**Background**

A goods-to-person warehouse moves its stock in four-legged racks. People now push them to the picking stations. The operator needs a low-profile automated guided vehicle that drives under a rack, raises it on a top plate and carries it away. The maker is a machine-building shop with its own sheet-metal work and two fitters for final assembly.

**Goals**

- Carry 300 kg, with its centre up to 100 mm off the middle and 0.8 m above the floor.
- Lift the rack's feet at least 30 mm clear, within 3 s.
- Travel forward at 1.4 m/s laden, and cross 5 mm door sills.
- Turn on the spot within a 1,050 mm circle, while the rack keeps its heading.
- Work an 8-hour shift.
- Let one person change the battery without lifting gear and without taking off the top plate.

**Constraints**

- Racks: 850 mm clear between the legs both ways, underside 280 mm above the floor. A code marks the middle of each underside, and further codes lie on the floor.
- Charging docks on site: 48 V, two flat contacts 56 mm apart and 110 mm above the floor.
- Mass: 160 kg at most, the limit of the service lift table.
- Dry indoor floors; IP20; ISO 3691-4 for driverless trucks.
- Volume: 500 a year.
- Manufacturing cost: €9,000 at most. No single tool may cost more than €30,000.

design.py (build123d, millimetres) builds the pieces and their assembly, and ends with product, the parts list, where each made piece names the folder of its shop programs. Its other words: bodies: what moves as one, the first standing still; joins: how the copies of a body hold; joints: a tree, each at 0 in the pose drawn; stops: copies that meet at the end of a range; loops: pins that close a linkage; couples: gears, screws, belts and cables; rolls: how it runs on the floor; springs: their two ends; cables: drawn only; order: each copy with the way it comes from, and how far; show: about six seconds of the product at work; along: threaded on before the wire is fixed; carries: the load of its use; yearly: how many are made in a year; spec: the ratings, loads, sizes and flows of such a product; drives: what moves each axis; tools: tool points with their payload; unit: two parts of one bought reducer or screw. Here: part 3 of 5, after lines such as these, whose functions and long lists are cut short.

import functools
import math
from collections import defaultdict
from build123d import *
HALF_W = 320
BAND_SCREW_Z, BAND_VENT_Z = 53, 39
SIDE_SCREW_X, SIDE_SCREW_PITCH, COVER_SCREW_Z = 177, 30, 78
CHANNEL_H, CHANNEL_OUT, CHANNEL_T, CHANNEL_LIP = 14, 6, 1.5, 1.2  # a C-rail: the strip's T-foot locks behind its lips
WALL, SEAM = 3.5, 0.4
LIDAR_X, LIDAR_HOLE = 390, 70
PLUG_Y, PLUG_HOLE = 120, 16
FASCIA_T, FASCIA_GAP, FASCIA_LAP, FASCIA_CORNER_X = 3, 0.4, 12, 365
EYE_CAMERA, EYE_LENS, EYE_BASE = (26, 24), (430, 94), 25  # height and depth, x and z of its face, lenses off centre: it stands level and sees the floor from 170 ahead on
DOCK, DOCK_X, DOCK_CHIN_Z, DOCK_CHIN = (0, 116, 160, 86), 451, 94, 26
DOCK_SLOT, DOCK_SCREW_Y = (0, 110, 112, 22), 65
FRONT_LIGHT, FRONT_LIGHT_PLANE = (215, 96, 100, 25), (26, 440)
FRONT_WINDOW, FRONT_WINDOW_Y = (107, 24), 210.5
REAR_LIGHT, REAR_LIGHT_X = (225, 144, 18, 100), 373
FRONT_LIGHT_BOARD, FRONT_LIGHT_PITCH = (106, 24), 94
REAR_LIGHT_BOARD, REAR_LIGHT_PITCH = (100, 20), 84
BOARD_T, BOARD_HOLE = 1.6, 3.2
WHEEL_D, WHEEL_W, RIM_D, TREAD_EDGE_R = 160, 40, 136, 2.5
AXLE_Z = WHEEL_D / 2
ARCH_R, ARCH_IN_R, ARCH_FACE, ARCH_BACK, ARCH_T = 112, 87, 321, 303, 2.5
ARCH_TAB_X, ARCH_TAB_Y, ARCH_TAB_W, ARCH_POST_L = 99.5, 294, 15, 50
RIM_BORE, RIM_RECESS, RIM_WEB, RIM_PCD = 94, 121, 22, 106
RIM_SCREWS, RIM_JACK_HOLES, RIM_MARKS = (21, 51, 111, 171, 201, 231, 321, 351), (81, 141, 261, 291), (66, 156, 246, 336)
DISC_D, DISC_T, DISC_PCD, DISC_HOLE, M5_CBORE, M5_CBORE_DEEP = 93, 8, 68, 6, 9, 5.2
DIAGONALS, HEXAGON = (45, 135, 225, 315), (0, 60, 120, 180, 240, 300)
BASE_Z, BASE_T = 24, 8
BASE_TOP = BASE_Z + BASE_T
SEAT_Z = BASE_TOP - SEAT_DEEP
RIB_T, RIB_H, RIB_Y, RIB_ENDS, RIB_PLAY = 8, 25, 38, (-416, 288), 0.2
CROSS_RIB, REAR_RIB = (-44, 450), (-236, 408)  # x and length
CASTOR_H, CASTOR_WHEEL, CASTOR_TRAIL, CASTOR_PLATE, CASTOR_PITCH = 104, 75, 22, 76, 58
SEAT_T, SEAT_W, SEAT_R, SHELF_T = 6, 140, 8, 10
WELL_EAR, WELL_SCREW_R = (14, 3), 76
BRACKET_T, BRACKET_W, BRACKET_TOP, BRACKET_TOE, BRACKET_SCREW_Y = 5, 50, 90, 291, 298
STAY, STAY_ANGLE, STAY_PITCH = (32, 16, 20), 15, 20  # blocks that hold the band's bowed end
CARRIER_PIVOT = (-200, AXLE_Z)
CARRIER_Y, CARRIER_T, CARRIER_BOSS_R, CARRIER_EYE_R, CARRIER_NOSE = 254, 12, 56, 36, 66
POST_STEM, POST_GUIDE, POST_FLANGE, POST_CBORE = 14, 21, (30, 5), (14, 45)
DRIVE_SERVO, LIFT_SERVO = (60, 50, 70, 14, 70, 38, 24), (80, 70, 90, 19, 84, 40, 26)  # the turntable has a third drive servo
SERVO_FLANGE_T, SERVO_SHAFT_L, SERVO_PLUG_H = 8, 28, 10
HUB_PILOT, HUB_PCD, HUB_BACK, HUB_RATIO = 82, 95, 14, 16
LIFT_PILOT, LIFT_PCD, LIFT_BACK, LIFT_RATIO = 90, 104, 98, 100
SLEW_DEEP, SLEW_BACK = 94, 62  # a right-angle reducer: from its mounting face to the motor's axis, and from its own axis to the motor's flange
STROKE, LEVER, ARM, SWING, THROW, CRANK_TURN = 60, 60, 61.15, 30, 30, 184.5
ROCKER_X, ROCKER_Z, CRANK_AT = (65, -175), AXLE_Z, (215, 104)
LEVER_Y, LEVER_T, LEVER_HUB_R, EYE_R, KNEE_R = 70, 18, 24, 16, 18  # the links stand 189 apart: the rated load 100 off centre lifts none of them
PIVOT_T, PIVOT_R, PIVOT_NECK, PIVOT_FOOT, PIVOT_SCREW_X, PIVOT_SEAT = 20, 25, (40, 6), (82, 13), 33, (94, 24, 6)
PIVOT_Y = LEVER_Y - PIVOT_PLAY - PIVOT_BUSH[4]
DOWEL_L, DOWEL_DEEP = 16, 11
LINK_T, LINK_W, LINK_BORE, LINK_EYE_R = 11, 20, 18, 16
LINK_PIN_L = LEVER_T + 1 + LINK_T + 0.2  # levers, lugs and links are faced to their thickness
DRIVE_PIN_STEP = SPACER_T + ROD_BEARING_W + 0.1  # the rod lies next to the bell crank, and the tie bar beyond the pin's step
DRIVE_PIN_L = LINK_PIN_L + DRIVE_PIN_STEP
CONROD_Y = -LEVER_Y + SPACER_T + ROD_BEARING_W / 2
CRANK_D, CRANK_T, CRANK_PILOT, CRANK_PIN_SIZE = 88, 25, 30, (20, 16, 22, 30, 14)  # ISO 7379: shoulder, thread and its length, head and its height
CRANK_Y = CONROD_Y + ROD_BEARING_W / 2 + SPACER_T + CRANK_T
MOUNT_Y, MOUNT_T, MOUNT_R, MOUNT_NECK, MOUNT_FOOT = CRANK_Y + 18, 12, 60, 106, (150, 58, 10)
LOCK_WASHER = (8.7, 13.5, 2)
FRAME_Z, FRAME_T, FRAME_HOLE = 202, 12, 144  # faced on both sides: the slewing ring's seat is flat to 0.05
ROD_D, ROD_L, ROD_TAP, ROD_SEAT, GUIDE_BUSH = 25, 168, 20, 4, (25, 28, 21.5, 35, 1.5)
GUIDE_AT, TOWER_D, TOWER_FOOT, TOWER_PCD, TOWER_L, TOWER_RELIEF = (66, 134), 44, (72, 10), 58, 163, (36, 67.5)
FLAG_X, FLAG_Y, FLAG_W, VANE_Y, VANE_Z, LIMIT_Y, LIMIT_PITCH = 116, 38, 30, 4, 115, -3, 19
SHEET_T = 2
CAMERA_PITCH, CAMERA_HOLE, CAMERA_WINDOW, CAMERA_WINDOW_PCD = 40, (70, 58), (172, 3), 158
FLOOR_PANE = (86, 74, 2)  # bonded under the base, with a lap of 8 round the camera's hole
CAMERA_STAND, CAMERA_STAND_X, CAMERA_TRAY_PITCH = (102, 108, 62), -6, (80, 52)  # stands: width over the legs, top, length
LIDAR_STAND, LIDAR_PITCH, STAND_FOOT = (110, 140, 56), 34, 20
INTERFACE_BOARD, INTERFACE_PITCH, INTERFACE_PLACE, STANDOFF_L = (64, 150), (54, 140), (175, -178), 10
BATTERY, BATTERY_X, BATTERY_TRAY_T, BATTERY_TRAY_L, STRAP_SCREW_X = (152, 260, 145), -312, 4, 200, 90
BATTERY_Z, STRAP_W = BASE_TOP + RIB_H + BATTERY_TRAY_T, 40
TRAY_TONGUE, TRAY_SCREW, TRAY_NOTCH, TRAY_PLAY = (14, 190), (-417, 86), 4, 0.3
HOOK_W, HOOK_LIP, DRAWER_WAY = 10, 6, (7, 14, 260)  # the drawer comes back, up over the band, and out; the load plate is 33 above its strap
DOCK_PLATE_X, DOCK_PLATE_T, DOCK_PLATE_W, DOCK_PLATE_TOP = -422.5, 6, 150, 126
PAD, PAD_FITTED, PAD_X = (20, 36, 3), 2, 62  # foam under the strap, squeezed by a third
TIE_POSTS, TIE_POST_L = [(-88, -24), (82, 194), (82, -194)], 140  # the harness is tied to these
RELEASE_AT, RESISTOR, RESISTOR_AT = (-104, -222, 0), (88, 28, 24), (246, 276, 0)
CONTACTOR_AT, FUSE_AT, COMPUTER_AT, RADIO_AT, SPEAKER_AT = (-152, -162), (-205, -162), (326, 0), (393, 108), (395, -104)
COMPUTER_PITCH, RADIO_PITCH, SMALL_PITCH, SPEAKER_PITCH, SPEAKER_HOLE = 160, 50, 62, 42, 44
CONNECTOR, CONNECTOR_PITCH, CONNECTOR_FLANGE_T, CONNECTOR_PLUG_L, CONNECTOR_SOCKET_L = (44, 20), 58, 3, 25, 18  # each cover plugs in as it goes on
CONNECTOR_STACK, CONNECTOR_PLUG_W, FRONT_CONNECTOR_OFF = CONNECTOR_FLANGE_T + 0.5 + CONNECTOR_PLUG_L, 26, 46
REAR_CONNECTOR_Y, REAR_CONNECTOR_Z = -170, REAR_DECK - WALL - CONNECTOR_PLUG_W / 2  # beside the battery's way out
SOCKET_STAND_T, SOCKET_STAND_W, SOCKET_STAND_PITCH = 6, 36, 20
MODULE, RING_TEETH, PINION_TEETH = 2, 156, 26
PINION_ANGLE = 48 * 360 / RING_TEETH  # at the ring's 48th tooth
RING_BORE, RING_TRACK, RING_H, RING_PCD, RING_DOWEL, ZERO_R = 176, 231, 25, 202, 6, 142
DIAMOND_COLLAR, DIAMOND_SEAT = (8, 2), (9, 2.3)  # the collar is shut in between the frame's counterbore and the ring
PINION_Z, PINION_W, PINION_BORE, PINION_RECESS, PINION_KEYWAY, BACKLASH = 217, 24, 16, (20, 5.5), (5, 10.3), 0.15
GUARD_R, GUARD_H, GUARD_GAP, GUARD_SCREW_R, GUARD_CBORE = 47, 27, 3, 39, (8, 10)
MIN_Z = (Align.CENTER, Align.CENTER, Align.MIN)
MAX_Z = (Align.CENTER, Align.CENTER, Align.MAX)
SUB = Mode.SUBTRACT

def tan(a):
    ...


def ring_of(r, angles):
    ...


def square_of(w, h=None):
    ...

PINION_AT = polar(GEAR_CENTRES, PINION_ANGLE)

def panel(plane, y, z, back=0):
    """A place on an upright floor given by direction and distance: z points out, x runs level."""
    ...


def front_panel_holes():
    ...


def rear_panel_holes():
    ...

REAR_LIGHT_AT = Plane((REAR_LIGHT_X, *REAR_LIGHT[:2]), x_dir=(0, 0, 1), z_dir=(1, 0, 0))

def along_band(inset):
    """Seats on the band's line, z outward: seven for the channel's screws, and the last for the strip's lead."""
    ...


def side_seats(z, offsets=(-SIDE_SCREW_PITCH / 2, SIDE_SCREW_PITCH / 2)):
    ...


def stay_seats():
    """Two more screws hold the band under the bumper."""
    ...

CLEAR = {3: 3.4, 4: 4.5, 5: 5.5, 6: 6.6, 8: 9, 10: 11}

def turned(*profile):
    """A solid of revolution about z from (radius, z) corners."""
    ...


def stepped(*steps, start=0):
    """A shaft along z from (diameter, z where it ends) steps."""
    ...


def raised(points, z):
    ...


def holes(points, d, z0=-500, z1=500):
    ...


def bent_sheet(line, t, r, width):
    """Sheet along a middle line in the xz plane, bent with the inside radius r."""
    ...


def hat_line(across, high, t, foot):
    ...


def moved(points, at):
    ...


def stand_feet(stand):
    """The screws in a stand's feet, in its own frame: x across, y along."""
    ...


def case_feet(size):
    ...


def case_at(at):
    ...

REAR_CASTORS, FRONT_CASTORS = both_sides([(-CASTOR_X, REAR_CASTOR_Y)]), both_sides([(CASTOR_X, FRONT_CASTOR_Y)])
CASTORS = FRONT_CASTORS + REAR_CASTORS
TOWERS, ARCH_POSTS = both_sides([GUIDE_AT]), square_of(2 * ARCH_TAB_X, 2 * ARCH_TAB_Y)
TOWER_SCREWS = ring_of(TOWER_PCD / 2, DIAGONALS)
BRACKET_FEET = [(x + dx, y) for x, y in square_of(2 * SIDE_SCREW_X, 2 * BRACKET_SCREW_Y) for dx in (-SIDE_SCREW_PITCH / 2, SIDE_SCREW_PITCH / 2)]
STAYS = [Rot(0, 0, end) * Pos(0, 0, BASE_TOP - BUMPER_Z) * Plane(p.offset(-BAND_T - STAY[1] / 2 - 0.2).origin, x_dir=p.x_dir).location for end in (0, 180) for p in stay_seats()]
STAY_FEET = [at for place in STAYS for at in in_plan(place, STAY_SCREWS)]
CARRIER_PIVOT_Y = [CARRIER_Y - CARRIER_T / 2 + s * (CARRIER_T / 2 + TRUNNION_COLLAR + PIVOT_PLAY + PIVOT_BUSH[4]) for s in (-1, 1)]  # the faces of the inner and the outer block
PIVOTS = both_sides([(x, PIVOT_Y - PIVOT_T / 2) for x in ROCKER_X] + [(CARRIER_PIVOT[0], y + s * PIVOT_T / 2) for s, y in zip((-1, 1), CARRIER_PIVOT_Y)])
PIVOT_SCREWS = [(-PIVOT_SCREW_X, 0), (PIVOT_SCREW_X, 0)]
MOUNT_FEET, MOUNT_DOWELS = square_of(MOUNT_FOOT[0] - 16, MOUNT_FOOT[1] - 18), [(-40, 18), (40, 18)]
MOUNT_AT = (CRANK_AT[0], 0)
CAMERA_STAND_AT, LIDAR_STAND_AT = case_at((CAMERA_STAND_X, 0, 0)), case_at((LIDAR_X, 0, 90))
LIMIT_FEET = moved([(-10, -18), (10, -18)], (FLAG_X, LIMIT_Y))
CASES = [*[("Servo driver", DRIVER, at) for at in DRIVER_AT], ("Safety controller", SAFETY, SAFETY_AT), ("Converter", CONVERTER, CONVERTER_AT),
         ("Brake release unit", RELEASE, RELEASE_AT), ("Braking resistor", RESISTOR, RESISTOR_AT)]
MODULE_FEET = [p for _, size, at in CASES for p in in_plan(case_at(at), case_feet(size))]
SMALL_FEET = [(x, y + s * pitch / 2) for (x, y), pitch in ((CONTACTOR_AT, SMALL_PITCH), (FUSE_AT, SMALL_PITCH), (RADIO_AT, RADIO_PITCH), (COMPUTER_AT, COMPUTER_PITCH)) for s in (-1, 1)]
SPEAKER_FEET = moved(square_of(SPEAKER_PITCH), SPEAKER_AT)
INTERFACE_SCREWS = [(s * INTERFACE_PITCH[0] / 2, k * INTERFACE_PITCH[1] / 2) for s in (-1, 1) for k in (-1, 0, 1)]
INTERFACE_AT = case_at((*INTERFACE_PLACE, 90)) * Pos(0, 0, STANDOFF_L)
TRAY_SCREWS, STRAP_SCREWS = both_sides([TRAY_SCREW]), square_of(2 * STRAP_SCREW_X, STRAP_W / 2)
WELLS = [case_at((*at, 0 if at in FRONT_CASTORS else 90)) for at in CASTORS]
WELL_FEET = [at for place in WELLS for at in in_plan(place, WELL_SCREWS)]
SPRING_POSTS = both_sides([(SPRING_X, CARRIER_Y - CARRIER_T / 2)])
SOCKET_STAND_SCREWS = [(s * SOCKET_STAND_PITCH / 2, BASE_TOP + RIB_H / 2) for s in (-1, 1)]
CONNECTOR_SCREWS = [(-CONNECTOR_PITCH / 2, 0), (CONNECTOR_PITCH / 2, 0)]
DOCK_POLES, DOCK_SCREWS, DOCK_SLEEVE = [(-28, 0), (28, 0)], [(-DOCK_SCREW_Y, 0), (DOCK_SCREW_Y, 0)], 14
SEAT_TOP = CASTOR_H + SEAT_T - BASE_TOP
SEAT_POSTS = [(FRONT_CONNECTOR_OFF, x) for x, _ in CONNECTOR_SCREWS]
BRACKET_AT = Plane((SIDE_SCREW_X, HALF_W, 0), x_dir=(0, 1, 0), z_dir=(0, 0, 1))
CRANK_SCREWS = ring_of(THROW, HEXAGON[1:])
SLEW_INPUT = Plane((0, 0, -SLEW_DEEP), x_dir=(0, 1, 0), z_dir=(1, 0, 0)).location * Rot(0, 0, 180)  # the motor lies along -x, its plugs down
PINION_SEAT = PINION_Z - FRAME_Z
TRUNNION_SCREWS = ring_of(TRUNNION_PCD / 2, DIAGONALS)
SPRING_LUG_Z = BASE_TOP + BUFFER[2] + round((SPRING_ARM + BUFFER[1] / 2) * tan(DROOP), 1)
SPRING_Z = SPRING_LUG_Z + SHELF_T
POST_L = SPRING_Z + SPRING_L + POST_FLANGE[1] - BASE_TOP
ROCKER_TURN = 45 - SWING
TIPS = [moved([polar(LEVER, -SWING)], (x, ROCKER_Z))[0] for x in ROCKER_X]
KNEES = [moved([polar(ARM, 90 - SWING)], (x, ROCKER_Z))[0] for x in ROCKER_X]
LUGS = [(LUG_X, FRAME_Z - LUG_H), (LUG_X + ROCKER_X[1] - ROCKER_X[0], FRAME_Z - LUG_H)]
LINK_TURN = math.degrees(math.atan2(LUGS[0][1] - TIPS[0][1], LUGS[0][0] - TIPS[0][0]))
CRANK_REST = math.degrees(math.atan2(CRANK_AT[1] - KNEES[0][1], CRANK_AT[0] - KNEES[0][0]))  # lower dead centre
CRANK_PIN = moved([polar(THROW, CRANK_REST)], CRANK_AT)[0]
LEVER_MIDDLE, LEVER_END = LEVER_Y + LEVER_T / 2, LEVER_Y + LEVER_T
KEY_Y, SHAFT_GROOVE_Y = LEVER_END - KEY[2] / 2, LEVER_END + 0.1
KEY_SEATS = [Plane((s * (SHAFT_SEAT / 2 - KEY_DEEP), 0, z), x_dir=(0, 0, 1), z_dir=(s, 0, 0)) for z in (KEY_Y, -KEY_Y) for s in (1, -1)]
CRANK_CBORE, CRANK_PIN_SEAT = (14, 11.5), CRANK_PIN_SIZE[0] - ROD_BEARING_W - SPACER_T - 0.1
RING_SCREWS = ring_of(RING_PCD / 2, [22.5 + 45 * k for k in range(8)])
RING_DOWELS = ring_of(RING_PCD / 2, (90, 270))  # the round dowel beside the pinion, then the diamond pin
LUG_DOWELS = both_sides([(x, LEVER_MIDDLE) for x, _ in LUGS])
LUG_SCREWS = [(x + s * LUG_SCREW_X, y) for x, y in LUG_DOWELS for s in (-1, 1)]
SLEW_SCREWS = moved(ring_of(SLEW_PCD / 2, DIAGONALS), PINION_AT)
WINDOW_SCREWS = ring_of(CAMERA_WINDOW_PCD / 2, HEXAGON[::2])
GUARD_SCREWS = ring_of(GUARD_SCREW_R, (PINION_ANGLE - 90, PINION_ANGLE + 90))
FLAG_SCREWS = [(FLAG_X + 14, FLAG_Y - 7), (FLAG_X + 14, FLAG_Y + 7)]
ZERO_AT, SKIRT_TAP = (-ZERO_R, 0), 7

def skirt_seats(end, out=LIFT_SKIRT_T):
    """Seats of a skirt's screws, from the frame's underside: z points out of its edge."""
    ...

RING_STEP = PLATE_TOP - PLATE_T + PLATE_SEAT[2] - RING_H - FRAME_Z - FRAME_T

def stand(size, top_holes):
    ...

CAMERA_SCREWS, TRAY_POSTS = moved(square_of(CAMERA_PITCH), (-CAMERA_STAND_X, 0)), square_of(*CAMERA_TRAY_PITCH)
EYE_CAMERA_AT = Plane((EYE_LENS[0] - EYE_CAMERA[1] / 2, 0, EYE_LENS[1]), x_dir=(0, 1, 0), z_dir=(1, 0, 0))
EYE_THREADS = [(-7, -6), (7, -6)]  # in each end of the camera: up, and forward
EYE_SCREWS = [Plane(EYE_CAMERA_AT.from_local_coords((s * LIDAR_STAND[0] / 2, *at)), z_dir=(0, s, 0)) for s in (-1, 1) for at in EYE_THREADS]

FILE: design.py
def make_lidar_stand():
    with BuildPart() as part:
        add(stand(LIDAR_STAND, [(square_of(LIDAR_PITCH), CLEAR[3])]))
        with Locations(*[LIDAR_STAND_AT.inverse() * p.location for p in EYE_SCREWS]):
            Hole(CLEAR[3] / 2, SHEET_T + 1)
    return part.part


def make_camera_tray():
    with BuildPart() as tray:
        with BuildSketch():
            RectangleRounded(CAMERA_TRAY_PITCH[0] + 12, CAMERA_STAND[2], 4)
        extrude(amount=SHEET_T)
        holes(CAMERA_SCREWS, CLEAR[4])
        holes(TRAY_POSTS, CLEAR[3])
    return tray.part


TRAY_LINE = [(s * (BATTERY[1] + BATTERY_TRAY_T + 1) / 2, z) for s, z in ((-1, 26), (-1, BATTERY_TRAY_T / 2), (1, BATTERY_TRAY_T / 2), (1, 26))]

STRAP_LINE = hat_line(BATTERY[0] + 2 * SHEET_T + 1, BATTERY[2] + PAD_FITTED + SHEET_T, SHEET_T, 20)


TRAY_THREADS, TRAY_WINDOW = [p[::-1] for p in STRAP_SCREWS], (56, 110, 82)


def make_battery_tray():
    """x lies across the robot, and y points to its rear."""
    with BuildPart() as tray:
        add(bent_sheet(TRAY_LINE, BATTERY_TRAY_T, BATTERY_TRAY_T, BATTERY_TRAY_L))
        with BuildSketch() as tongue:
            with Locations((0, BATTERY_TRAY_L / 2)):
                Rectangle(*TRAY_TONGUE[::-1], align=(Align.CENTER, Align.MIN))
            fillet(tongue.vertices().group_by(Axis.Y)[-1], 8)
        extrude(amount=BATTERY_TRAY_T)
        with BuildSketch():
            with Locations((-RIB_Y, -BATTERY_TRAY_L / 2), (RIB_Y, -BATTERY_TRAY_L / 2)):  # notches for the hooks
                Trapezoid(RIB_T + 2 * TRAY_PLAY + 2 * TRAY_NOTCH * tan(20), TRAY_NOTCH, 70, align=(Align.CENTER, Align.MIN))
            with Locations((-TRAY_WINDOW[2], 0), (TRAY_WINDOW[2], 0)):
                RectangleRounded(*TRAY_WINDOW[:2], 10)
        extrude(amount=BATTERY_TRAY_T, mode=SUB)
        holes([(y, BATTERY_X - x) for x, y in TRAY_SCREWS], CLEAR[5])
        holes(TRAY_THREADS, 4)
    return tray.part


def make_battery_strap():
    with BuildPart() as strap:
        add(bent_sheet(STRAP_LINE, SHEET_T, SHEET_T, STRAP_W))
        holes(STRAP_SCREWS, CLEAR[4])
    return strap.part


def make_battery_pad():
    with BuildPart() as pad:
        Box(*PAD, align=MAX_Z)
    return pad.part


def bare_board(size, screws):
    with BuildPart() as board:
        with BuildSketch():
            Rectangle(*size)
        extrude(amount=BOARD_T)
        holes(screws, BOARD_HOLE)
    return board.part


FRONT_LIGHT_SCREWS = [(-FRONT_LIGHT_PITCH / 2, 0), (FRONT_LIGHT_PITCH / 2, 0)]
REAR_LIGHT_SCREWS = [(-REAR_LIGHT_PITCH / 2, 0), (REAR_LIGHT_PITCH / 2, 0)]


def make_front_light_board():
    return bare_board(FRONT_LIGHT_BOARD, FRONT_LIGHT_SCREWS)


def make_rear_light_board():
    return bare_board(REAR_LIGHT_BOARD, REAR_LIGHT_SCREWS)


def make_interface_board():
    return bare_board(INTERFACE_BOARD, INTERFACE_SCREWS)


# ======================================================================== bought electrics

LIDAR_BASE, LIDAR_H, LIDAR_LID, LIDAR_LID_SCREW_R, EYE_PLUG_Z = (50, 37), 70, 6, 28, -20
LIDAR_PLUGS = {name: Plane((-33, y, 9), z_dir=(-1, 0, 0)) for name, y in (("fields", -8), ("data", 8))}
CAMERA_PLUGS = {name: Plane((-38, y, 12), z_dir=(-1, 0, 0)) for name, y in (("supply", -10), ("data", 10))}


def make_lidar():
    with BuildPart() as lidar:
        with BuildSketch() as base:
            Rectangle(LIDAR_BASE[0], LIDAR_BASE[0])
            fillet(base.vertices(), 11)
        extrude(amount=LIDAR_BASE[1])
        chamfer(lidar.edges().group_by(Axis.Z)[-1], 1)
        with Locations((0, 0, LIDAR_BASE[1])):
            Cone(22, 19.5, LIDAR_H - LIDAR_BASE[1], align=MIN_Z)
        fillet(lidar.edges().group_by(Axis.Z)[-1], 1.5)
        with BuildSketch(Plane.XY.offset(LIDAR_BASE[1] - LIDAR_LID)):  # the seam of its lid
            add(base.sketch)
            RectangleRounded(LIDAR_BASE[0] - 1, LIDAR_BASE[0] - 1, 10.5, mode=SUB)
        extrude(amount=0.5, mode=SUB)
        lid_screws = raised(ring_of(LIDAR_LID_SCREW_R, DIAGONALS), LIDAR_BASE[1] - 3)
        with Locations(*lid_screws):  # the lid's screws, in open wells at its corners
            Cylinder(3.5, 4, align=MIN_Z, mode=SUB)
            Cylinder(2.2, 1.6, align=MIN_Z)
        holes(square_of(LIDAR_PITCH), 3, 0, 7)
        with Locations(*LIDAR_PLUGS.values()):
            Cylinder(5, 9, align=MAX_Z)
    return lidar.part


def make_code_camera():
    """It looks along +z through a ring light."""
    with BuildPart() as camera:
        with BuildSketch():
            RectangleRounded(56, 56, 8)
        extrude(amount=24)
        add(turned((0, 24), (38, 24), (38, 36), (30, 36), (16, 29), (13, 29), (13, 38), (9, 38), (9, 36), (0, 36)))
        with Locations(*CAMERA_PLUGS.values()):
            Cylinder(6, 11, align=MAX_Z)
        holes(square_of(CAMERA_PITCH), 4, 0, 8)
    return camera.part


def make_obstacle_camera():
    w = LIDAR_STAND[0] - 2 * SHEET_T
    with BuildPart() as camera:
        Box(w, *EYE_CAMERA)
        fillet(camera.edges().filter_by(Axis.X), 3)
        holes([(-EYE_BASE, 0), (0, 0), (EYE_BASE, 0)], 12, EYE_CAMERA[1] / 2 - 0.5, EYE_CAMERA[1] / 2)
        with Locations(*[Plane((s * w / 2, *at), z_dir=(s, 0, 0)) for s in (-1, 1) for at in EYE_THREADS]):
            Hole(1.5, 8)
        with Locations((0, 0, EYE_PLUG_Z)):
            Cylinder(5, 9, align=MIN_Z)
    return camera.part


BATTERY_PLUGS = {name: Plane((s * (BATTERY[0] / 2 + 12), y, z), z_dir=(s, 0, 0)) for name, s, y, z in (
    ("plus", 1, -110, 120), ("right minus", 1, -85, 120), ("logic minus", 1, -60, 120), ("service", 1, -35, 120), ("data", 1, 85, 120), ("left minus", 1, 110, 120),
    ("charge plus", -1, -50, 85), ("charge minus", -1, 50, 85))}


def make_battery():
    with BuildPart() as battery:
        Box(*BATTERY, align=MIN_Z)
        fillet(battery.edges(), 4)
        with Locations(*BATTERY_PLUGS.values()):
            Cylinder(8, 13, align=MAX_Z)
    return battery.part


CASE_PLUG_H = 9
DRIVER_PLUGS = ("plus", "minus", "control", "bus", "resistor", "encoder 2", "release", "encoder 1", "brake 1", "motor 1", "brake 2", "motor 2")


def case_plugs(size):
    """A row of plugs along each side of a case's lid."""
    length, width, _, count = size
    return [((k - (count - 1) / 2) * (length - 22) / count, s * (width / 2 - 10)) for s in (-1, 1) for k in range(count)]


def electronics_box(size, fins):
    """A case on a flange."""
    length, width, high, count = size
    with BuildPart() as case:
        Box(length, width, 3, align=MIN_Z)
        Box(length - 22, width, high, align=MIN_Z)
        with Locations(*raised(case_plugs(size), high)):
            Box((length - 22) / count - 3, 12, CASE_PLUG_H, align=MIN_Z)
        if fins:
            with Locations((0, 0, high)):
                with GridLocations(0, 6, 1, fins):
                    Box(length - 26, 2, 6, align=MIN_Z)
        holes(case_feet(size), CLEAR[4])
    return case.part


def make_braking_resistor():
    length, width, high = RESISTOR
    with BuildPart() as resistor:
        Box(length, width, 3, align=MIN_Z)
        Box(length - 22, width - 10, high - 4, align=MIN_Z)
        with GridLocations(0, 5, 1, 6):
            Box(length - 22, 2, high, align=MIN_Z)
        holes(case_feet(RESISTOR), CLEAR[4])
    return resistor.part


def eared(width, pitch):
    with BuildSketch() as flange:
        RectangleRounded(width, pitch + 12, 4)
    extrude(flange.sketch, amount=3)
    holes([(0, -pitch / 2), (0, pitch / 2)], CLEAR[4])


CONTACTOR_H, FUSE_H, COMPUTER_H, RADIO_H, SPEAKER_H = 66, 38, 44, 26, 32
CONTACTOR_POSTS = dict(zip(("right", "left", "in", "coil"), ring_of(14, (135, 45, 315, 225))))  # the two output studs are bridged
FUSE_POSTS, RADIO_PORTS = {"63 A": (0, -16), "in": (0, 0), "10 A": (0, 16)}, {"supply": (-12, -10), "data": (-12, 10)}
COMPUTER_PORTS = [(x, y) for x in (-24, 24) for y in range(-56, 57, 28)]


def make_contactor():
    with BuildPart() as contactor:
        eared(30, SMALL_PITCH)
        Cylinder(23, CONTACTOR_H - 10, align=MIN_Z)
        with Locations(*CONTACTOR_POSTS.values()):
            Cylinder(5, CONTACTOR_H, align=MIN_Z)
    return contactor.part


def make_fuse_holder():
    with BuildPart() as holder:
        eared(28, SMALL_PITCH)
        Box(28, 50, FUSE_H - 10, align=MIN_Z)
        with Locations(*FUSE_POSTS.values()):
            Cylinder(5, FUSE_H, align=MIN_Z)
    return holder.part


def make_computer():
    with BuildPart() as computer:
        eared(68, COMPUTER_PITCH)
        Box(68, COMPUTER_PITCH - 14, COMPUTER_H - 8, align=MIN_Z)
        with GridLocations(0, 9, 1, 16):
            Box(28, 2.5, COMPUTER_H + 4, align=MIN_Z)
        with Locations(*COMPUTER_PORTS):
            Cylinder(6, COMPUTER_H, align=MIN_Z)
    return computer.part


def make_radio():
    with BuildPart() as radio:
        eared(24, RADIO_PITCH)
        Box(44, RADIO_PITCH - 10, RADIO_H, align=MIN_Z)
        with Locations((13, -13, RADIO_H), (13, 13, RADIO_H)):
            Cone(5, 3.5, 85, align=MIN_Z)
        with Locations(*RADIO_PORTS.values()):
            Cylinder(6, RADIO_H + 8, align=MIN_Z)
    return radio.part


def make_speaker():
    """It faces down through the base plate."""
    with BuildPart() as speaker:
        with BuildSketch():
            RectangleRounded(52, 52, 5)
        extrude(amount=2.5)
        add(turned((0, 0), (23, 0), (23, 2.5), (14, 17), (19, 17), (19, SPEAKER_H), (0, SPEAKER_H)))
        add(turned((0, 0), (21, 0), (7, 10), (0, 8)), mode=SUB)
        holes(square_of(SPEAKER_PITCH), CLEAR[4], 0, 3)
    return speaker.part


# Panel parts: the panel's front is z = 0, and the thread is M22 x 1.
PANEL_DEEP, STOP_TRAVEL, STOP_RISE = 14, 4, 24
STOP_DEEP = 44


def make_stop_body():
    return stepped((22, 0), (28, 5), start=-PANEL_DEEP) - stepped((16.1, 5), start=-8)


def make_stop_head():
    with BuildPart() as head:
        add(stepped((16, 5 + STOP_TRAVEL), (29, STOP_RISE), start=-3))
        fillet(head.edges().group_by(Axis.Z)[-1], 7)
        with BuildSketch(Plane.XY.offset(STOP_RISE)):
            for a in (0, 120, 240):
                SlotArc(CenterArc((0, 0), 5.5, a, 70), 1.2)
        extrude(amount=-0.6, mode=SUB)
        with Locations((0, 0, 5 + STOP_TRAVEL)):  # flutes to twist it by
            with PolarLocations(15, 24):
                Cylinder(1.2, STOP_RISE, align=MIN_Z, mode=SUB)
    return head.part


def make_contact_block():
    with BuildPart() as block:
        with BuildSketch(Plane.XY.offset(-PANEL_DEEP + 4)):
            RectangleRounded(28, 28, 3)
        extrude(amount=PANEL_DEEP - 4 - STOP_DEEP)
        holes([(0, 0)], 22, -PANEL_DEEP, 0)
    return block.part


def make_switch_body():
    with BuildPart() as body:
        add(stepped((21, -PANEL_DEEP), (22, 0), (34, 4), start=-STOP_DEEP))
        add(stepped((12.1, -4.9), (8.1, 4), start=-8), mode=SUB)  # holds the knob's stem by its collar
    return body.part


def make_switch_knob():
    with BuildPart() as knob:
        add(stepped((12, -5), (8, 4.1), (30, 9), start=-7.9))
        fillet(knob.edges().group_by(Axis.Z)[-1], 3)
        with BuildSketch(Plane.XY.offset(6)):
            SlotOverall(29, 8, rotation=90)
        extrude(amount=9)  # its grip ends behind the pressed stop button
    return knob.part


RESET_TRAVEL, RESET_DEEP = 2.5, 36


def make_reset_body():
    with BuildPart() as body:
        add(stepped((21, -PANEL_DEEP), (22, 0), (28, 6), start=-RESET_DEEP))
        add(stepped((19.1, 0), (17.1, 6), start=-2.05 - RESET_TRAVEL), mode=SUB)
    return body.part


def make_reset_head():
    with BuildPart() as head:
        add(stepped((19, -0.05), (17, 6), start=-2.05))
    return head.part


PORT_DEEP = 26


def make_charge_socket():
    with BuildPart() as socket:
        add(stepped((19, -PANEL_DEEP), (22, 0), (28, 3), (20, 10), start=-PORT_DEEP))
        holes([(-4, 0), (4, 0)], 3, -4, 10)
    return socket.part


def make_charge_cap():
    with BuildPart() as cap:
        add(stepped((24, 13), start=3))
        fillet(cap.edges().group_by(Axis.Z)[-1], 1.5)
        holes([(0, 0)], 19.6, 3, 10)
    return cap.part


def make_port_body():
    with BuildPart() as port:
        add(stepped((19, -PANEL_DEEP), (22, 0), (30, 3), (20, 10), start=-PORT_DEEP))
        with Locations((0, 0, 10)):
            Box(12, 10, 12, align=MAX_Z, mode=SUB)
    return port.part


def make_port_cap():
    with BuildPart() as cap:
        add(stepped((24, 13), start=3))
        fillet(cap.edges().group_by(Axis.Z)[-1], 1.5)
        holes([(0, 0)], 19.6, 3, 10)
        with BuildSketch(Plane.YZ):  # the loop of its tether
            with Locations((17.5, 19)):
                Circle(8.5)
                Circle(7, mode=SUB)
            with Locations((11, 12.5)):
                Rectangle(3, 3)
        extrude(amount=2.5, both=True)
    return cap.part


DOCK_DEEP, DOCK_FLANGE_T, DOCK_STUD = DOCK_PLATE_X + DOCK_X - 4, 5, DOCK_PLATE_T + 6
DOCK_SPRING = (12, 17)  # diameter and length, drawn as a sleeve: five coils of 1 leave 12 of travel, and the contact stands 6 past the bumper


DOCK_POLE = (8, 6)  # diameter, and width over the flats


def dock_pole():
    """Its flats, above and below, keep the contact level as it gives way."""
    with BuildPart(mode=Mode.PRIVATE) as pole:
        add(stepped((DOCK_POLE[0], DOCK_DEEP), start=2 - DOCK_STUD))
        Box(2 * DOCK_POLE[0], DOCK_POLE[1], 4 * DOCK_DEEP, mode=Mode.INTERSECT)
    return pole.part


def make_dock_block():
    """z outward from the dock plate; its nose stands free in the fascia's slot."""
    with BuildPart() as block:
        Box(2 * DOCK_SCREW_Y + 14, DOCK_SLOT[3] + 2, DOCK_FLANGE_T, align=MIN_Z)
        with BuildSketch():
            RectangleRounded(DOCK_SLOT[2] - 3, DOCK_SLOT[3] - 3, 3)
        extrude(amount=DOCK_DEEP)
        with Locations(*DOCK_POLES):
            Cylinder(DOCK_SLEEVE / 2, DOCK_STUD - 2, align=MAX_Z)
        holes(DOCK_SCREWS, CLEAR[5])
        with Locations(*DOCK_POLES):
            add(dock_pole(), mode=SUB)
    return block.part


def make_dock_contact():
    with BuildPart() as contact:
        add(stepped((12, 2 - DOCK_STUD), start=-DOCK_STUD))
        add(dock_pole())
        add(stepped((DOCK_SPRING[0], DOCK_DEEP + DOCK_SPRING[1]), start=DOCK_DEEP))
        with Locations((0, 0, DOCK_DEEP + DOCK_SPRING[1])):
            Box(40, 14, 2, align=MIN_Z)
    return contact.part


CONNECTOR_NOSE, CONNECTOR_WAYS = (36, 12, 12), [5 * (k - 3.5) for k in range(8)]


def make_cover_socket():
    """Its flange lies on z = 0, and its wires leave on +y."""
    with BuildPart() as socket:
        Box(CONNECTOR_PITCH + 12, CONNECTOR[1], CONNECTOR_FLANGE_T, align=MIN_Z)
        Box(*CONNECTOR, CONNECTOR_SOCKET_L, align=MAX_Z)
        Box(*CONNECTOR_NOSE, align=MIN_Z)
        chamfer(socket.edges().group_by(Axis.Z)[-1], 2)
        holes(CONNECTOR_SCREWS, CLEAR[5])
    return socket.part


def make_cover_plug():
    """About its socket."""
    with BuildPart() as plug:
        with Locations((0, 0, CONNECTOR_STACK)):
            Box(CONNECTOR[0], CONNECTOR_PLUG_W, CONNECTOR_PLUG_L, align=MAX_Z)
        Box(*(v + 0.6 for v in CONNECTOR_NOSE), align=MIN_Z, mode=SUB)
    return plug.part


def make_deck_plug():
    r, end = PLUG_HOLE / 2 - 0.1, -WALL - 4
    with BuildPart() as plug:
        add(turned((0, 1.2), (7, 1), (10.5, 0.4), (10.5, 0), (r, 0), (r, -WALL - 0.1), (r + 0.5, -WALL - 0.5), (r - 0.4, end), (r - 1, end), (r - 1, -0.5), (0, -0.5)))
        with Locations((0, 0, -0.5)):  # four barbed fingers
            with PolarLocations(0, 2, angular_range=180):
                Box(PLUG_HOLE + 2, 4, -end, align=MAX_Z, mode=SUB)
    return plug.part


# ======================================================================== where each copy sits, in the order of assembly

PLACES, BODIES, JOINS = defaultdict(list), {"chassis": []}, []
UP, DOWN, AHEAD, BACK, LEFT, RIGHT = (0, 0, 1), (0, 0, -1), (1, 0, 0), (-1, 0, 0), (0, 1, 0), (0, -1, 0)
AS_DRAWN, ABOUT = Location(), Rot(0, 0, 180)
FLIP = Rot(180, 0, 0)


def fit(piece, places, body="chassis"):
    """Gives a piece these places, and returns the names of the copies."""
    names = []
    for place in places if isinstance(places, list) else [places]:
        PLACES[piece].append(place.location if isinstance(place, Plane) else place)
        names.append(f"{piece}-{len(PLACES[piece])}")
    BODIES.setdefault(body, []).extend(names)
    return names


def join(how, copies, to):
    JOINS.extend([copy, to[0], how] for copy in copies)
    return copies


def way_of(place, axis=UP):
    place = place.location if isinstance(place, Plane) else place
    return tuple(round(v, 5) for v in (place * Pos(axis)).position - place.position)


def put(copies, way=UP, travel=200):
    return {"put": copies, "from": way, "travel": travel}


def unit(name, steps, way=UP, travel=200, path=None):
    """Built aside, then put in as one."""
    return [{"group": name, "steps": steps}, {"put": ["@" + name], "path": path} if path else put(["@" + name], way, travel)]


def screws(name, places, body="chassis", travel=0):
    steps = {}
    for place in places:
        steps.setdefault(way_of(place), []).extend(fit(name, place, body))
    return [put(copies, way, travel or float(name.split("x")[-1]) + 3) for way, copies in steps.items()]


def on(place, points, z=0, flip=False):
    place = place.location if isinstance(place, Plane) else place
    return [place * Pos(p[0], p[1], z) * (FLIP if flip else AS_DRAWN) for p in points]


def on_base(points, z=0):
    return on(AS_DRAWN, points, BASE_TOP + z)


def across(at, y, side=-1, turn=0):
    """A place at (x, z) whose z points to the right (side -1) or to the left."""
    return Plane((at[0], y, at[1]), x_dir=(1, 0, 0), z_dir=(0, side, 0)).location * Rot(0, 0, turn)


def servo(kind, place, body, rotor):
    """A servo motor, screwed to the back of its reducer."""
    copies = [c for part in ("stator", "brake", "encoder") for c in fit(f"{kind} motor {part}", place, body)] + fit(f"{kind} motor rotor", place, rotor)
    return [put(copies, way_of(place, DOWN), 40), *screws("Cap screw M5x16", on(place, ring_of(SERVOS[kind][2] / 2, DIAGONALS), -SERVO_FLANGE_T, True), body)]


def pivot_block(at, y, side, end):
    """A block with its bush, slid onto a journal from the given end; it reaches from y toward side."""
    seat = Plane((at[0], y, at[1]), x_dir=(-side, 0, 0), z_dir=(0, side, 0))
    block = fit("Pivot block", seat)
    return unit(block[0].lower(), [put(block), put(join("press", fit("Pivot bush", seat), block), (0, -side, 0), 25)], (0, end, 0), 50)


def pivot_screws(blocks):
    return screws("Cap screw M8x20", on(AS_DRAWN, [p for at in blocks for p in moved(PIVOT_SCREWS, at)], SEAT_Z + PIVOT_FOOT[1]))


def castor(k, body, screw, seat):
    name, at = CASTOR_NAMES[k], CASTORS[k]
    parts = fit("Castor plate", Pos(at), body) + fit("Castor fork", Pos(at), name + " fork") + fit("Castor wheels", across((at[0] - CASTOR_TRAIL, CASTOR_WHEEL / 2), at[1]), name + " castor")
    return [put(parts, DOWN, 110), *screws(screw, on(Pos(at), square_of(CASTOR_PITCH), CASTOR_H + seat), body)]


SERVOS = {"Drive": DRIVE_SERVO, "Lift": LIFT_SERVO, "Turntable": DRIVE_SERVO}
SIDES, HANDS, ENDS = {"right": AS_DRAWN, "left": ABOUT}, (("right", -1), ("left", 1)), list(enumerate(("front", "rear")))
CASTOR_NAMES = ("front right", "front left", "rear right", "rear left")
HUB_AT = across((0, AXLE_Z), -CARRIER_Y)
LIFT_REDUCER_AT = across(CRANK_AT, MOUNT_Y)
SLEW_REDUCER_AT = Pos(*PINION_AT, FRAME_Z)
MOTOR_AT = {"Drive": HUB_AT * Pos(0, 0, -HUB_BACK), "Lift": LIFT_REDUCER_AT * Pos(0, 0, -LIFT_BACK) * Rot(0, 0, -90), "Turntable": SLEW_REDUCER_AT * SLEW_INPUT * Pos(0, 0, -SLEW_BACK)}
PINION_TURN = PINION_ANGLE + 180 + 180 / PINION_TEETH  # a gap faces the ring's tooth
DOCK_PLATE_AT = Plane((DOCK_PLATE_X, 0, 0), x_dir=RIGHT, z_dir=BACK).location
SOCKET_STAND_AT = Plane((REAR_RIB[0] + RIB_T / 2, REAR_CONNECTOR_Y, 0), x_dir=RIGHT, z_dir=BACK).location
CASTOR_SEATS = [p * Rot(0, 0, 90) for p in on_base(FRONT_CASTORS)]


def chassis():
    base, ribs = fit("Base plate", Pos(0, 0, BASE_Z)), fit("Long rib", on_base([(0, -RIB_Y), (0, RIB_Y)]))
    cross = [c for piece, (x, _) in (("Cross rib", CROSS_RIB), ("Rear rib", REAR_RIB)) for c in fit(piece, Pos(x, 0, BASE_TOP) * Rot(0, 0, 90))]
    steps = [put(base), *[put(join("weld", copies, base)) for copies in (ribs, cross, fit("Castor seat", CASTOR_SEATS))]]  # MAG fillet welds
    for long_rib in ribs:  # each crossing is welded up its four corners and across the top, which closes the slots
        join("weld", cross, [long_rib])
    steps += [{"put": fit("Castor well", WELLS[:2]), "path": [(-130, 0, 0), (0, 0, 150)]}, put(fit("Castor well", WELLS[2:])), *screws("Cap screw M4x10", on_base(WELL_FEET, WELL_EAR[1]))]
    steps += [put(fit("Socket stand", SOCKET_STAND_AT)), *screws("Cap screw M5x12", on(SOCKET_STAND_AT, SOCKET_STAND_SCREWS, -SOCKET_STAND_T, True))]
    steps.append(put(join("glue", fit("Suspension buffer", on_base(SPRING_POSTS)), base)))
    steps.append(put(join("glue", fit("Floor pane", Pos(0, 0, BASE_Z - FLOOR_PANE[2])), base), DOWN, 30))
    steps += [step for k in (0, 1) for step in castor(k, "chassis", "Cap screw M6x12", SEAT_T)]
    steps.append(put(fit("Cover bracket", [end * Pos(dx, 0) * BRACKET_AT.location for end in SIDES.values() for dx in (0, -2 * SIDE_SCREW_X)])))
    steps += screws("Cap screw M5x12", on_base(BRACKET_FEET, BRACKET_T))
    steps += [put(fit("Band stay", STAYS)), *screws("Cap screw M5x25", on_base(STAY_FEET, STAY[2]))]
    return [*steps, put(join("press", fit("Dowel pin", on_base(moved(MOUNT_DOWELS, MOUNT_AT) + PIVOTS, -BASE_T + 1)), base))]


def drive(k):
    side, s = HANDS[k]
    turn, body, wheel, rotor = SIDES[side], side + " carrier", side + " wheel", side + " rotor"
    hub, face, pivot = turn * HUB_AT, turn * across((0, AXLE_Z), WHEEL_W - HALF_W), across(CARRIER_PIVOT, s * CARRIER_Y, s)
    out, carrier = (0, s, 0), fit("Wheel carrier", across((0, AXLE_Z), s * (CARRIER_Y - CARRIER_T / 2) - CARRIER_T / 2), body)
    steps = [put(carrier), put(join("weld", fit("Castor shelf", Pos(*REAR_CASTORS[k], CASTOR_H) * Rot(0, 0, 90 - 90 * s), body), carrier), (0, -s, 0), 30)]
    steps.append(put(join("weld", fit("Spring lug", Pos(*SPRING_POSTS[k], SPRING_LUG_Z), body), carrier), AHEAD, 30))
    steps += [put(fit("Carrier trunnion", pivot, body), out, 50), *screws("Cap screw M6x20", on(pivot, TRUNNION_SCREWS, -CARRIER_T, True), body)]
    steps.append(put(fit("Hub housing", hub, body) + fit("Hub drum", hub, wheel) + fit("Hub sun gear", hub, rotor), out, 70))
    steps += screws("Cap screw M6x25", on(hub, ring_of(HUB_PCD / 2, HEXAGON), -CARRIER_T, True), body)
    steps += servo("Drive", turn * MOTOR_AT["Drive"], body, rotor)
    rim = fit("Wheel rim", face, wheel)
    steps += unit(wheel, [put(rim), put(join("overmould", fit("Wheel tread", face, wheel), rim), out, 50)], out, 50)
    steps += screws("Cap screw M5x25", on(face, ring_of(RIM_PCD / 2, RIM_SCREWS), WHEEL_W - M5_CBORE_DEEP), wheel)
    steps.append(put(fit("Hub disc", face * Pos(0, 0, WHEEL_W - DISC_T), wheel), out, 20))
    steps += screws("Cap screw M5x10", on(face, ring_of(DISC_PCD / 2, DIAGONALS), WHEEL_W - M5_CBORE_DEEP), wheel)
    for y, way in zip(CARRIER_PIVOT_Y, (-s, s)):
        steps += pivot_block(CARRIER_PIVOT, s * y, way, way)
    posts, spring = on_base(ARCH_POSTS[k::2]), Pos(*SPRING_POSTS[k], BASE_TOP)
    steps = [*unit(side + " drive", steps), *pivot_screws(PIVOTS[4 * k + 2:4 * k + 4]), *castor(2 + k, body, "Cap screw M6x16", SHELF_T)]
    steps += [put(fit("Suspension spring", Pos(*SPRING_POSTS[k], SPRING_Z))), put(fit("Spring post", spring)), *screws("Cap screw M8x45", [spring * Pos(0, 0, POST_L - POST_CBORE[1])], travel=100)]
    return [*steps, put(fit("Arch post", posts)), put(fit("Arch trim", turn * across((0, AXLE_Z), -ARCH_FACE)), out, 50), *screws("Button screw M5x10", [p * Pos(0, 0, ARCH_POST_L + 3) for p in posts])]


def pressed_pin(piece, place, body, holder):
    return put(join("press", fit(piece, place, body), holder), way_of(place, DOWN), 60)


def circlip(place, length, body):
    return put(fit("Circlip", place * Pos(0, 0, length + 0.05), body), way_of(place), 8)


def bushed(piece, place, ends, body):
    """A link or tie bar, with a lined bush pressed into each eye."""
    bar = fit(piece, place, body)
    return [put(bar), put(join("press", fit("Link bush", ends, body), bar), way_of(ends[0], DOWN), 20)]


def outward_pin(at, s):
    return across(at, s * LEVER_Y, s)


def knee_pin(k, s):
    return across(KNEES[k], s * LEVER_END, -s)


def rocker(k, end):
    body, at = end + " rocker", (ROCKER_X[k], ROCKER_Z)
    shaft = across(at, 0, turn=ROCKER_TURN)
    steps = [put(axle := fit("Rocker shaft", shaft, body)), *[step for s in (-1, 1) for step in pivot_block(at, s * PIVOT_Y, -s, s)]]
    steps = [*unit(body, steps), *pivot_screws(PIVOTS[k::4])]
    steps += [put(fit("Key", shaft * seat.location, body), way_of(shaft * seat.location), 12) for seat in KEY_SEATS]
    for s in (-1, 1):  # a C-frame presses both cranks on, so that the blocks bear none of its force
        crank = join("press", fit("Bell crank", across(at, s * LEVER_MIDDLE + LEVER_T / 2, turn=ROCKER_TURN), body), axle)
        pins = [pressed_pin("Link pin", outward_pin(TIPS[k], s), body, crank), pressed_pin("Drive pin", knee_pin(k, s), body, crank)]
        steps += unit(f"{end} bell crank {s}", [put(crank), *pins], (0, s, 0), 60)
        steps.append(put(fit("Shaft circlip", across(at, s * (SHAFT_GROOVE_Y + 0.05), s, -90 * s), body), (0, s, 0), 10))
    return steps


def connecting_rod():
    rod = fit("Connecting rod", across(KNEES[0], CONROD_Y - LINK_T / 2, 1, -CRANK_REST), "connecting rod")
    bearings = [put(join("press", fit("Rod bearing ring", across(p, CONROD_Y), "connecting rod"), rod) + fit("Rod bearing ball", across(p, CONROD_Y), body), RIGHT, 20)
                for p, body in ((KNEES[0], "front rocker"), (CRANK_PIN, "crank"))]
    return [put(fit("Spacer ring", knee_pin(0, -1) * Pos(0, 0, LEVER_T), "front rocker"), LEFT, 36), *unit("connecting rod", [put(rod), *bearings], LEFT, 36)]


TIE_FACE = LEVER_Y - DRIVE_PIN_STEP - 1


def tie_bars():
    steps = []
    for side, s in HANDS:
        y = s * TIE_FACE
        steps += unit(side + " tie bar", bushed("Tie bar", across(KNEES[1], y, -s), [across(p, y, -s) for p in KNEES], side + " tie bar"), path=[(0, -s * 18, 0), (0, 0, 150)])
        steps += [circlip(knee_pin(k, s), DRIVE_PIN_L, end + " rocker") for k, end in ENDS]
    return steps


def links():
    steps = []
    for side, s in HANDS:
        for (k, end), (out, along) in zip(ENDS, ((44.5, 18), (16.5, -62))):
            body, y = f"{end} {side} link", s * (LEVER_END + 1)
            steps += unit(body, bushed("Lift link", across(TIPS[k], y, s, -s * LINK_TURN), [across(p, y, s) for p in (TIPS[k], LUGS[k])], body), path=[(0, s * out, 0), (along, 0, 0), (0, 0, 200)])
            steps += [circlip(outward_pin(TIPS[k], s), LINK_PIN_L, end + " rocker"), circlip(outward_pin(LUGS[k], s), LINK_PIN_L, "lift frame")]
    return steps

def lift_drive():
    at, crank = LIFT_REDUCER_AT, across(CRANK_AT, CRANK_Y, turn=CRANK_REST)
    foot, feet = fit("Lift motor foot", Pos(*MOUNT_AT, BASE_TOP)), moved(MOUNT_FEET, MOUNT_AT)
    reducer = fit("Lift reducer housing", at) + fit("Lift reducer output", at * Rot(0, 0, CRANK_REST), "crank") + fit("Lift reducer sun gear", MOTOR_AT["Lift"] * Pos(0, 0, LIFT_BACK), "lift rotor")
    steps = [put(foot), put(join("weld", fit("Lift motor plate", at), foot)), put(reducer, LEFT, 130), *screws("Cap screw M6x20", on(at, ring_of(LIFT_PCD / 2, HEXAGON), -8, True), travel=120)]
    steps += [*servo("Lift", MOTOR_AT["Lift"], "chassis", "lift rotor"), put(fit("Crank disc", crank, "crank"), RIGHT, 30)]
    steps += screws("Cap screw M8x25", on(crank, CRANK_SCREWS, CRANK_T - CRANK_CBORE[1]), "crank")
    return [*unit("lift unit", steps), put(fit("Lock washer", on_base(feet, MOUNT_FOOT[2])), UP, 150), *screws("Cap screw M8x20", on_base(feet, MOUNT_FOOT[2] + LOCK_WASHER[2]), travel=150),
            put(fit("Spacer ring", crank * Pos(THROW, 0, CRANK_T), "crank"), UP, 60), put(fit("Crank pin", crank * Pos(THROW, 0, CRANK_T - CRANK_PIN_SEAT), "crank"), RIGHT, 50)]


def stand_with(piece, size, place, steps):
    return [*unit(piece.lower(), [put(fit(piece, place)), *steps]), *screws("Cap screw M4x10", on(place, stand_feet(size), SHEET_T))]


CAMERA_STAND_TOP = Pos(CAMERA_STAND_X, 0, CAMERA_STAND[1])
LOWER_CAMERA_AT = Pos(0, 0, CAMERA_STAND[1] - SHEET_T) * Rot(0, 0, 90) * FLIP
UPPER_CAMERA_AT = Pos(0, 0, CAMERA_STAND[1] + STANDOFF_L + SHEET_T)  # its lens is 97 under the lowered plate's top, and 157 under the raised one's
LIMIT_SWITCHES = [Plane((FLAG_X, LIMIT_Y, z), x_dir=(1, 0, 0), z_dir=LEFT).location for z in (VANE_Z, VANE_Z + STROKE)]
ZERO_SENSOR_AT = Pos(*ZERO_AT, FRAME_Z + FRAME_T + 1.8)  # set 1 under the head of the screw that marks zero
LIDAR_AT = Pos(LIDAR_X, 0, LIDAR_STAND[1])


def code_camera(place):
    return [put(fit("Code camera", place), way_of(place), 18), *screws("Cap screw M4x8", on(place, square_of(CAMERA_PITCH), -SHEET_T, True))]


def lower_camera():
    posts = [put(fit("Standoff M3", on(CAMERA_STAND_TOP, TRAY_POSTS)), UP, 20), put(fit("Nut M3", on(CAMERA_STAND_TOP, TRAY_POSTS, -SHEET_T, True)), DOWN, 10)]
    return stand_with("Camera stand", CAMERA_STAND, CAMERA_STAND_AT, posts + code_camera(LOWER_CAMERA_AT))


def upper_camera():
    tray = CAMERA_STAND_TOP * Pos(0, 0, STANDOFF_L)
    return [*unit("upper camera", [put(fit("Camera tray", tray)), *code_camera(UPPER_CAMERA_AT)]), *screws("Cap screw M3x6", on(tray, TRAY_POSTS, SHEET_T))]


def guides():
    steps = [put(fit("Limit bracket", Pos(FLAG_X, LIMIT_Y, BASE_TOP) * Rot(0, 0, 90))), put(fit("Limit switch", LIMIT_SWITCHES), LEFT, 20)]
    ears = [p for at in LIMIT_SWITCHES for p in on(at, [(-LIMIT_PITCH / 2, 0), (LIMIT_PITCH / 2, 0)])]
    steps += [*screws("Cap screw M3x8", [p * Pos(0, 0, 3) for p in ears]), put(fit("Nut M3", [p * Pos(0, 0, -SHEET_T) * FLIP for p in ears]), RIGHT, 10)]
    steps = [*unit("limit switches", steps), *screws("Cap screw M4x10", on_base(LIMIT_FEET, SHEET_T))]
    for place in on(AS_DRAWN, TOWERS, SEAT_Z):
        tower, seats = fit("Guide tower", place), (place * Pos(0, 0, TOWER_RELIEF[1]), place * Pos(0, 0, TOWER_L) * FLIP)
        steps += unit(tower[0].lower(), [put(tower), *[put(join("press", fit("Guide bush", seat), tower), way_of(seat, DOWN), 100) for seat in seats]])
        steps += screws("Cap screw M6x16", on(place, TOWER_SCREWS, TOWER_FOOT[1]))
    return steps


def lift_frame():
    body, top, at = "lift frame", FRAME_Z + FRAME_T, SLEW_REDUCER_AT
    frame, output = fit("Lift frame", Pos(0, 0, FRAME_Z), body), at * Rot(0, 0, PINION_TURN)
    steps = [put(frame), put(join("press", fit("Dowel pin", on(AS_DRAWN, RING_DOWELS[:1], top - DOWEL_L / 2), body), frame)),
             put(join("press", fit("Diamond pin", on(AS_DRAWN, RING_DOWELS[1:], top - DIAMOND_SEAT[1]), body), frame)),
             put(join("press", fit("Dowel pin", on(AS_DRAWN, LUG_DOWELS, FRAME_Z - DOWEL_DEEP + 1), body), frame), DOWN)]
    for (k, end), (side, s) in [(end, side) for side in HANDS for end in ENDS]:
        lug = fit("Frame lug", across(LUGS[k], s * LEVER_MIDDLE + LEVER_T / 2), body)
        steps += unit(f"{end} {side} lug", [put(lug), pressed_pin("Link pin", outward_pin(LUGS[k], s), body, lug)], DOWN, 30)
    steps += screws("Flush screw M8x25", on(AS_DRAWN, LUG_SCREWS, top), body)
    steps += [put(fit("Guide rod", on(AS_DRAWN, TOWERS, FRAME_Z + ROD_SEAT - ROD_L), body), DOWN), *screws("Flush screw M10x25", on(AS_DRAWN, TOWERS, top), body)]
    steps.append(put(fit("Turntable reducer housing", at, body) + fit("Turntable reducer output", output, "pinion") + fit("Turntable reducer sun gear", MOTOR_AT["Turntable"] * Pos(0, 0, SLEW_BACK), "turntable rotor"), DOWN, 60))
    steps += screws("Flush screw M6x20", on(AS_DRAWN, SLEW_SCREWS, top), body) + servo("Turntable", MOTOR_AT["Turntable"], body, "turntable rotor")
    steps += [put(fit("Limit flag", Pos(FLAG_X, FLAG_Y, FRAME_Z), body), DOWN), *screws("Cap screw M4x10", on(AS_DRAWN, FLAG_SCREWS, FRAME_Z - SHEET_T, True), body)]
    steps += [put(fit("Zero sensor", ZERO_SENSOR_AT, body), DOWN, 20), put(fit("Sensor nut", Pos(*ZERO_AT, FRAME_Z - 6), body), DOWN, 45)]
    steps = unit(body, steps) + links()
    for _, end in ENDS:
        steps += [put(fit(end.title() + " skirt", Pos(0, 0, FRAME_Z), body), UP, 80), *screws("Flush screw M3x8", [Pos(0, 0, FRAME_Z) * p.location for p in skirt_seats(end)], body)]
    return [*steps, put(fit("Camera window", Pos(0, 0, top), body), UP, 30), *screws("Button screw M4x10", on(AS_DRAWN, WINDOW_SCREWS, top + CAMERA_WINDOW[1]), body)]


def turntable():
    body, top, output = "lift frame", FRAME_Z + FRAME_T, SLEW_REDUCER_AT * Rot(0, 0, PINION_TURN)
    ring, end = Pos(0, 0, top), output * Pos(0, 0, PINION_SEAT + PINION_W - PINION_RECESS[1])
    slewing = [put(fit("Slewing ring inner", ring, body) + fit("Slewing ring gear", ring, "turntable")), *screws("Button screw M4x8", on(ring, [ZERO_AT], RING_STEP, True), "turntable")]
    return [*unit("slewing ring", slewing), *screws("Cap screw M8x25", on(ring, RING_SCREWS, RING_H - 8.5), body),
            put(fit("Pinion", output * Pos(0, 0, PINION_SEAT), "pinion"), UP, 40), put(fit("Large washer", end, "pinion"), UP, 15), *screws("Button screw M6x12", [end * Pos(0, 0, 1.6)], "pinion"),
            put(fit("Pinion guard", Pos(*PINION_AT, top), body), UP, 40), *screws("Cap screw M4x25", on(Pos(PINION_AT), GUARD_SCREWS, top + GUARD_H - GUARD_CBORE[1]), body)]


def electrics():
    boxes = [c for piece, _, at in CASES for c in fit(piece, case_at(at))]
    boxes += [c for piece, at in (("Contactor", CONTACTOR_AT), ("Fuse holder", FUSE_AT), ("Radio", RADIO_AT), ("Computer", COMPUTER_AT), ("Speaker", SPEAKER_AT)) for c in fit(piece, on_base([at]))]
    return [put(boxes), *screws("Cap screw M4x10", on_base(MODULE_FEET + SMALL_FEET, 3) + on_base(SPEAKER_FEET, 2.5)), put(fit("Standoff M3", on(INTERFACE_AT, INTERFACE_SCREWS, -STANDOFF_L))),
            put(fit("Interface board", INTERFACE_AT)), *screws("Cap screw M3x6", on(INTERFACE_AT, INTERFACE_SCREWS, BOARD_T)), put(fit("Tie post", on_base(TIE_POSTS)))]


def lidar():
    steps = [put(fit("Lidar", LIDAR_AT)), *screws("Cap screw M3x8", on(LIDAR_AT, square_of(LIDAR_PITCH), -SHEET_T, True)),
             put(fit("Obstacle camera", EYE_CAMERA_AT), AHEAD, 40), *screws("Cap screw M3x8", EYE_SCREWS)]
    return stand_with("Lidar stand", LIDAR_STAND, LIDAR_STAND_AT, steps)


DOCK_AT = DOCK_PLATE_AT * Pos(0, DOCK_SLOT[1])


def battery():
    """It goes in as it is changed: from behind, under the load plate."""
    at, (back, up, out) = Pos(BATTERY_X, 0, BATTERY_Z), DRAWER_WAY
    tray, strap = fit("Battery tray", at * Pos(0, 0, -BATTERY_TRAY_T) * Rot(0, 0, 90)), fit("Battery strap", at)
    pads = join("glue", fit("Battery pad", on(at, [(-PAD_X, 0), (PAD_X, 0)], BATTERY[2] + PAD_FITTED)), strap)
    steps = [put(tray), put(join("weld", fit("Dock plate", DOCK_PLATE_AT), tray)), put(fit("Battery", at)), *unit("battery strap", [put(strap), put(pads, DOWN, 20)])]
    steps += screws("Cap screw M4x8", on(at, STRAP_SCREWS, SHEET_T))
    steps += [put(fit("Dock block", DOCK_AT) + fit("Dock contact", on(DOCK_AT, DOCK_POLES)), BACK, 30), *screws("Cap screw M5x12", on(DOCK_AT, DOCK_SCREWS, DOCK_FLANGE_T))]
    return [*unit("battery drawer", steps, path=[(-back, 0, 0), (0, 0, up), (-out, 0, 0)]), *screws("Cap screw M5x12", on(AS_DRAWN, TRAY_SCREWS, BATTERY_Z), travel=220)]


CONNECTOR_AT = {"front": CASTOR_SEATS[0] * Pos(FRONT_CONNECTOR_OFF, 0, SEAT_TOP + RIB_H) * Rot(0, 0, -90), "rear": SOCKET_STAND_AT * Pos(0, REAR_CONNECTOR_Z) * ABOUT}


def sockets():
    steps = [put(fit("Standoff M5", on_base(TRAY_SCREWS) + on(CASTOR_SEATS[0], SEAT_POSTS, SEAT_TOP)))]
    for place in CONNECTOR_AT.values():
        steps += [put(fit("Cover socket", place), way_of(place), 40), *screws("Cap screw M5x10", on(place, CONNECTOR_SCREWS, CONNECTOR_FLANGE_T))]
    return steps


def band(turn):
    out = way_of(turn, AHEAD)
    steps = [put(fit("Band", turn), out, 360), *screws("Flush screw M4x10", [turn * p.location for p in side_seats(BAND_SCREW_Z) + stay_seats()]), put(channel := fit("Bumper channel", turn), out, 200)]
    steps.append(put(fit("Grommet", turn * along_band(0)[7].location), way_of(turn * along_band(0)[7].location, DOWN), 10))
    return [*steps, *screws("Button screw M3x5", [turn * p.location for p in along_band(-CHANNEL_T)[:7]]), put(join("snap", fit("Bumper strip", turn), channel), out, 200)]


def lamp(window, place, board, seat, pilots, fascia):
    """A window bonded into the fascia from behind, and the board on its bosses."""
    back = way_of(seat, DOWN)
    return [put(join("glue", fit(window, place), fascia), back, 30), put(fit(board, seat * Pos(0, 0, -BOARD_T)), back, 20), *screws("Tapping screw 2.9x9.5", on(seat, pilots, -BOARD_T, True))]


def panel_nut(place):
    return put(fit("Panel nut", place * Pos(0, 0, -FASCIA_T - 4)), way_of(place, DOWN), 45)


def stop_button(place, body):
    return [put(fit("Stop button body", place) + fit("Stop button head", place, body), way_of(place), 40), panel_nut(place), put(fit("Stop button contacts", place), way_of(place, DOWN), 20)]


def selector(name, place):
    return [put(fit(name + " body", place) + fit(name + " knob", place, name.lower()), way_of(place), 60), panel_nut(place)]


def cover_plug(end, cover):
    """It is bonded under the deck."""
    return put(join("glue", fit("Cover plug", CONNECTOR_AT[end]), cover), DOWN, 40)


PORT_AT, FRONT_STOP_AT = (p.location for p in front_panel_holes())
REAR_STOP_AT, SWITCH_AT, RESET_AT, RELEASE_SWITCH_AT, CHARGE_AT = (ABOUT * p.location for p in rear_panel_holes())
FRONT_LAMPS = [panel(FRONT_LIGHT_PLANE, s * FRONT_WINDOW_Y, FRONT_LIGHT[1]).location for s in (-1, 1)]
REAR_LAMPS = [ABOUT * Pos(0, dy) * REAR_LIGHT_AT.location for dy in (0, -2 * REAR_LIGHT[0])]
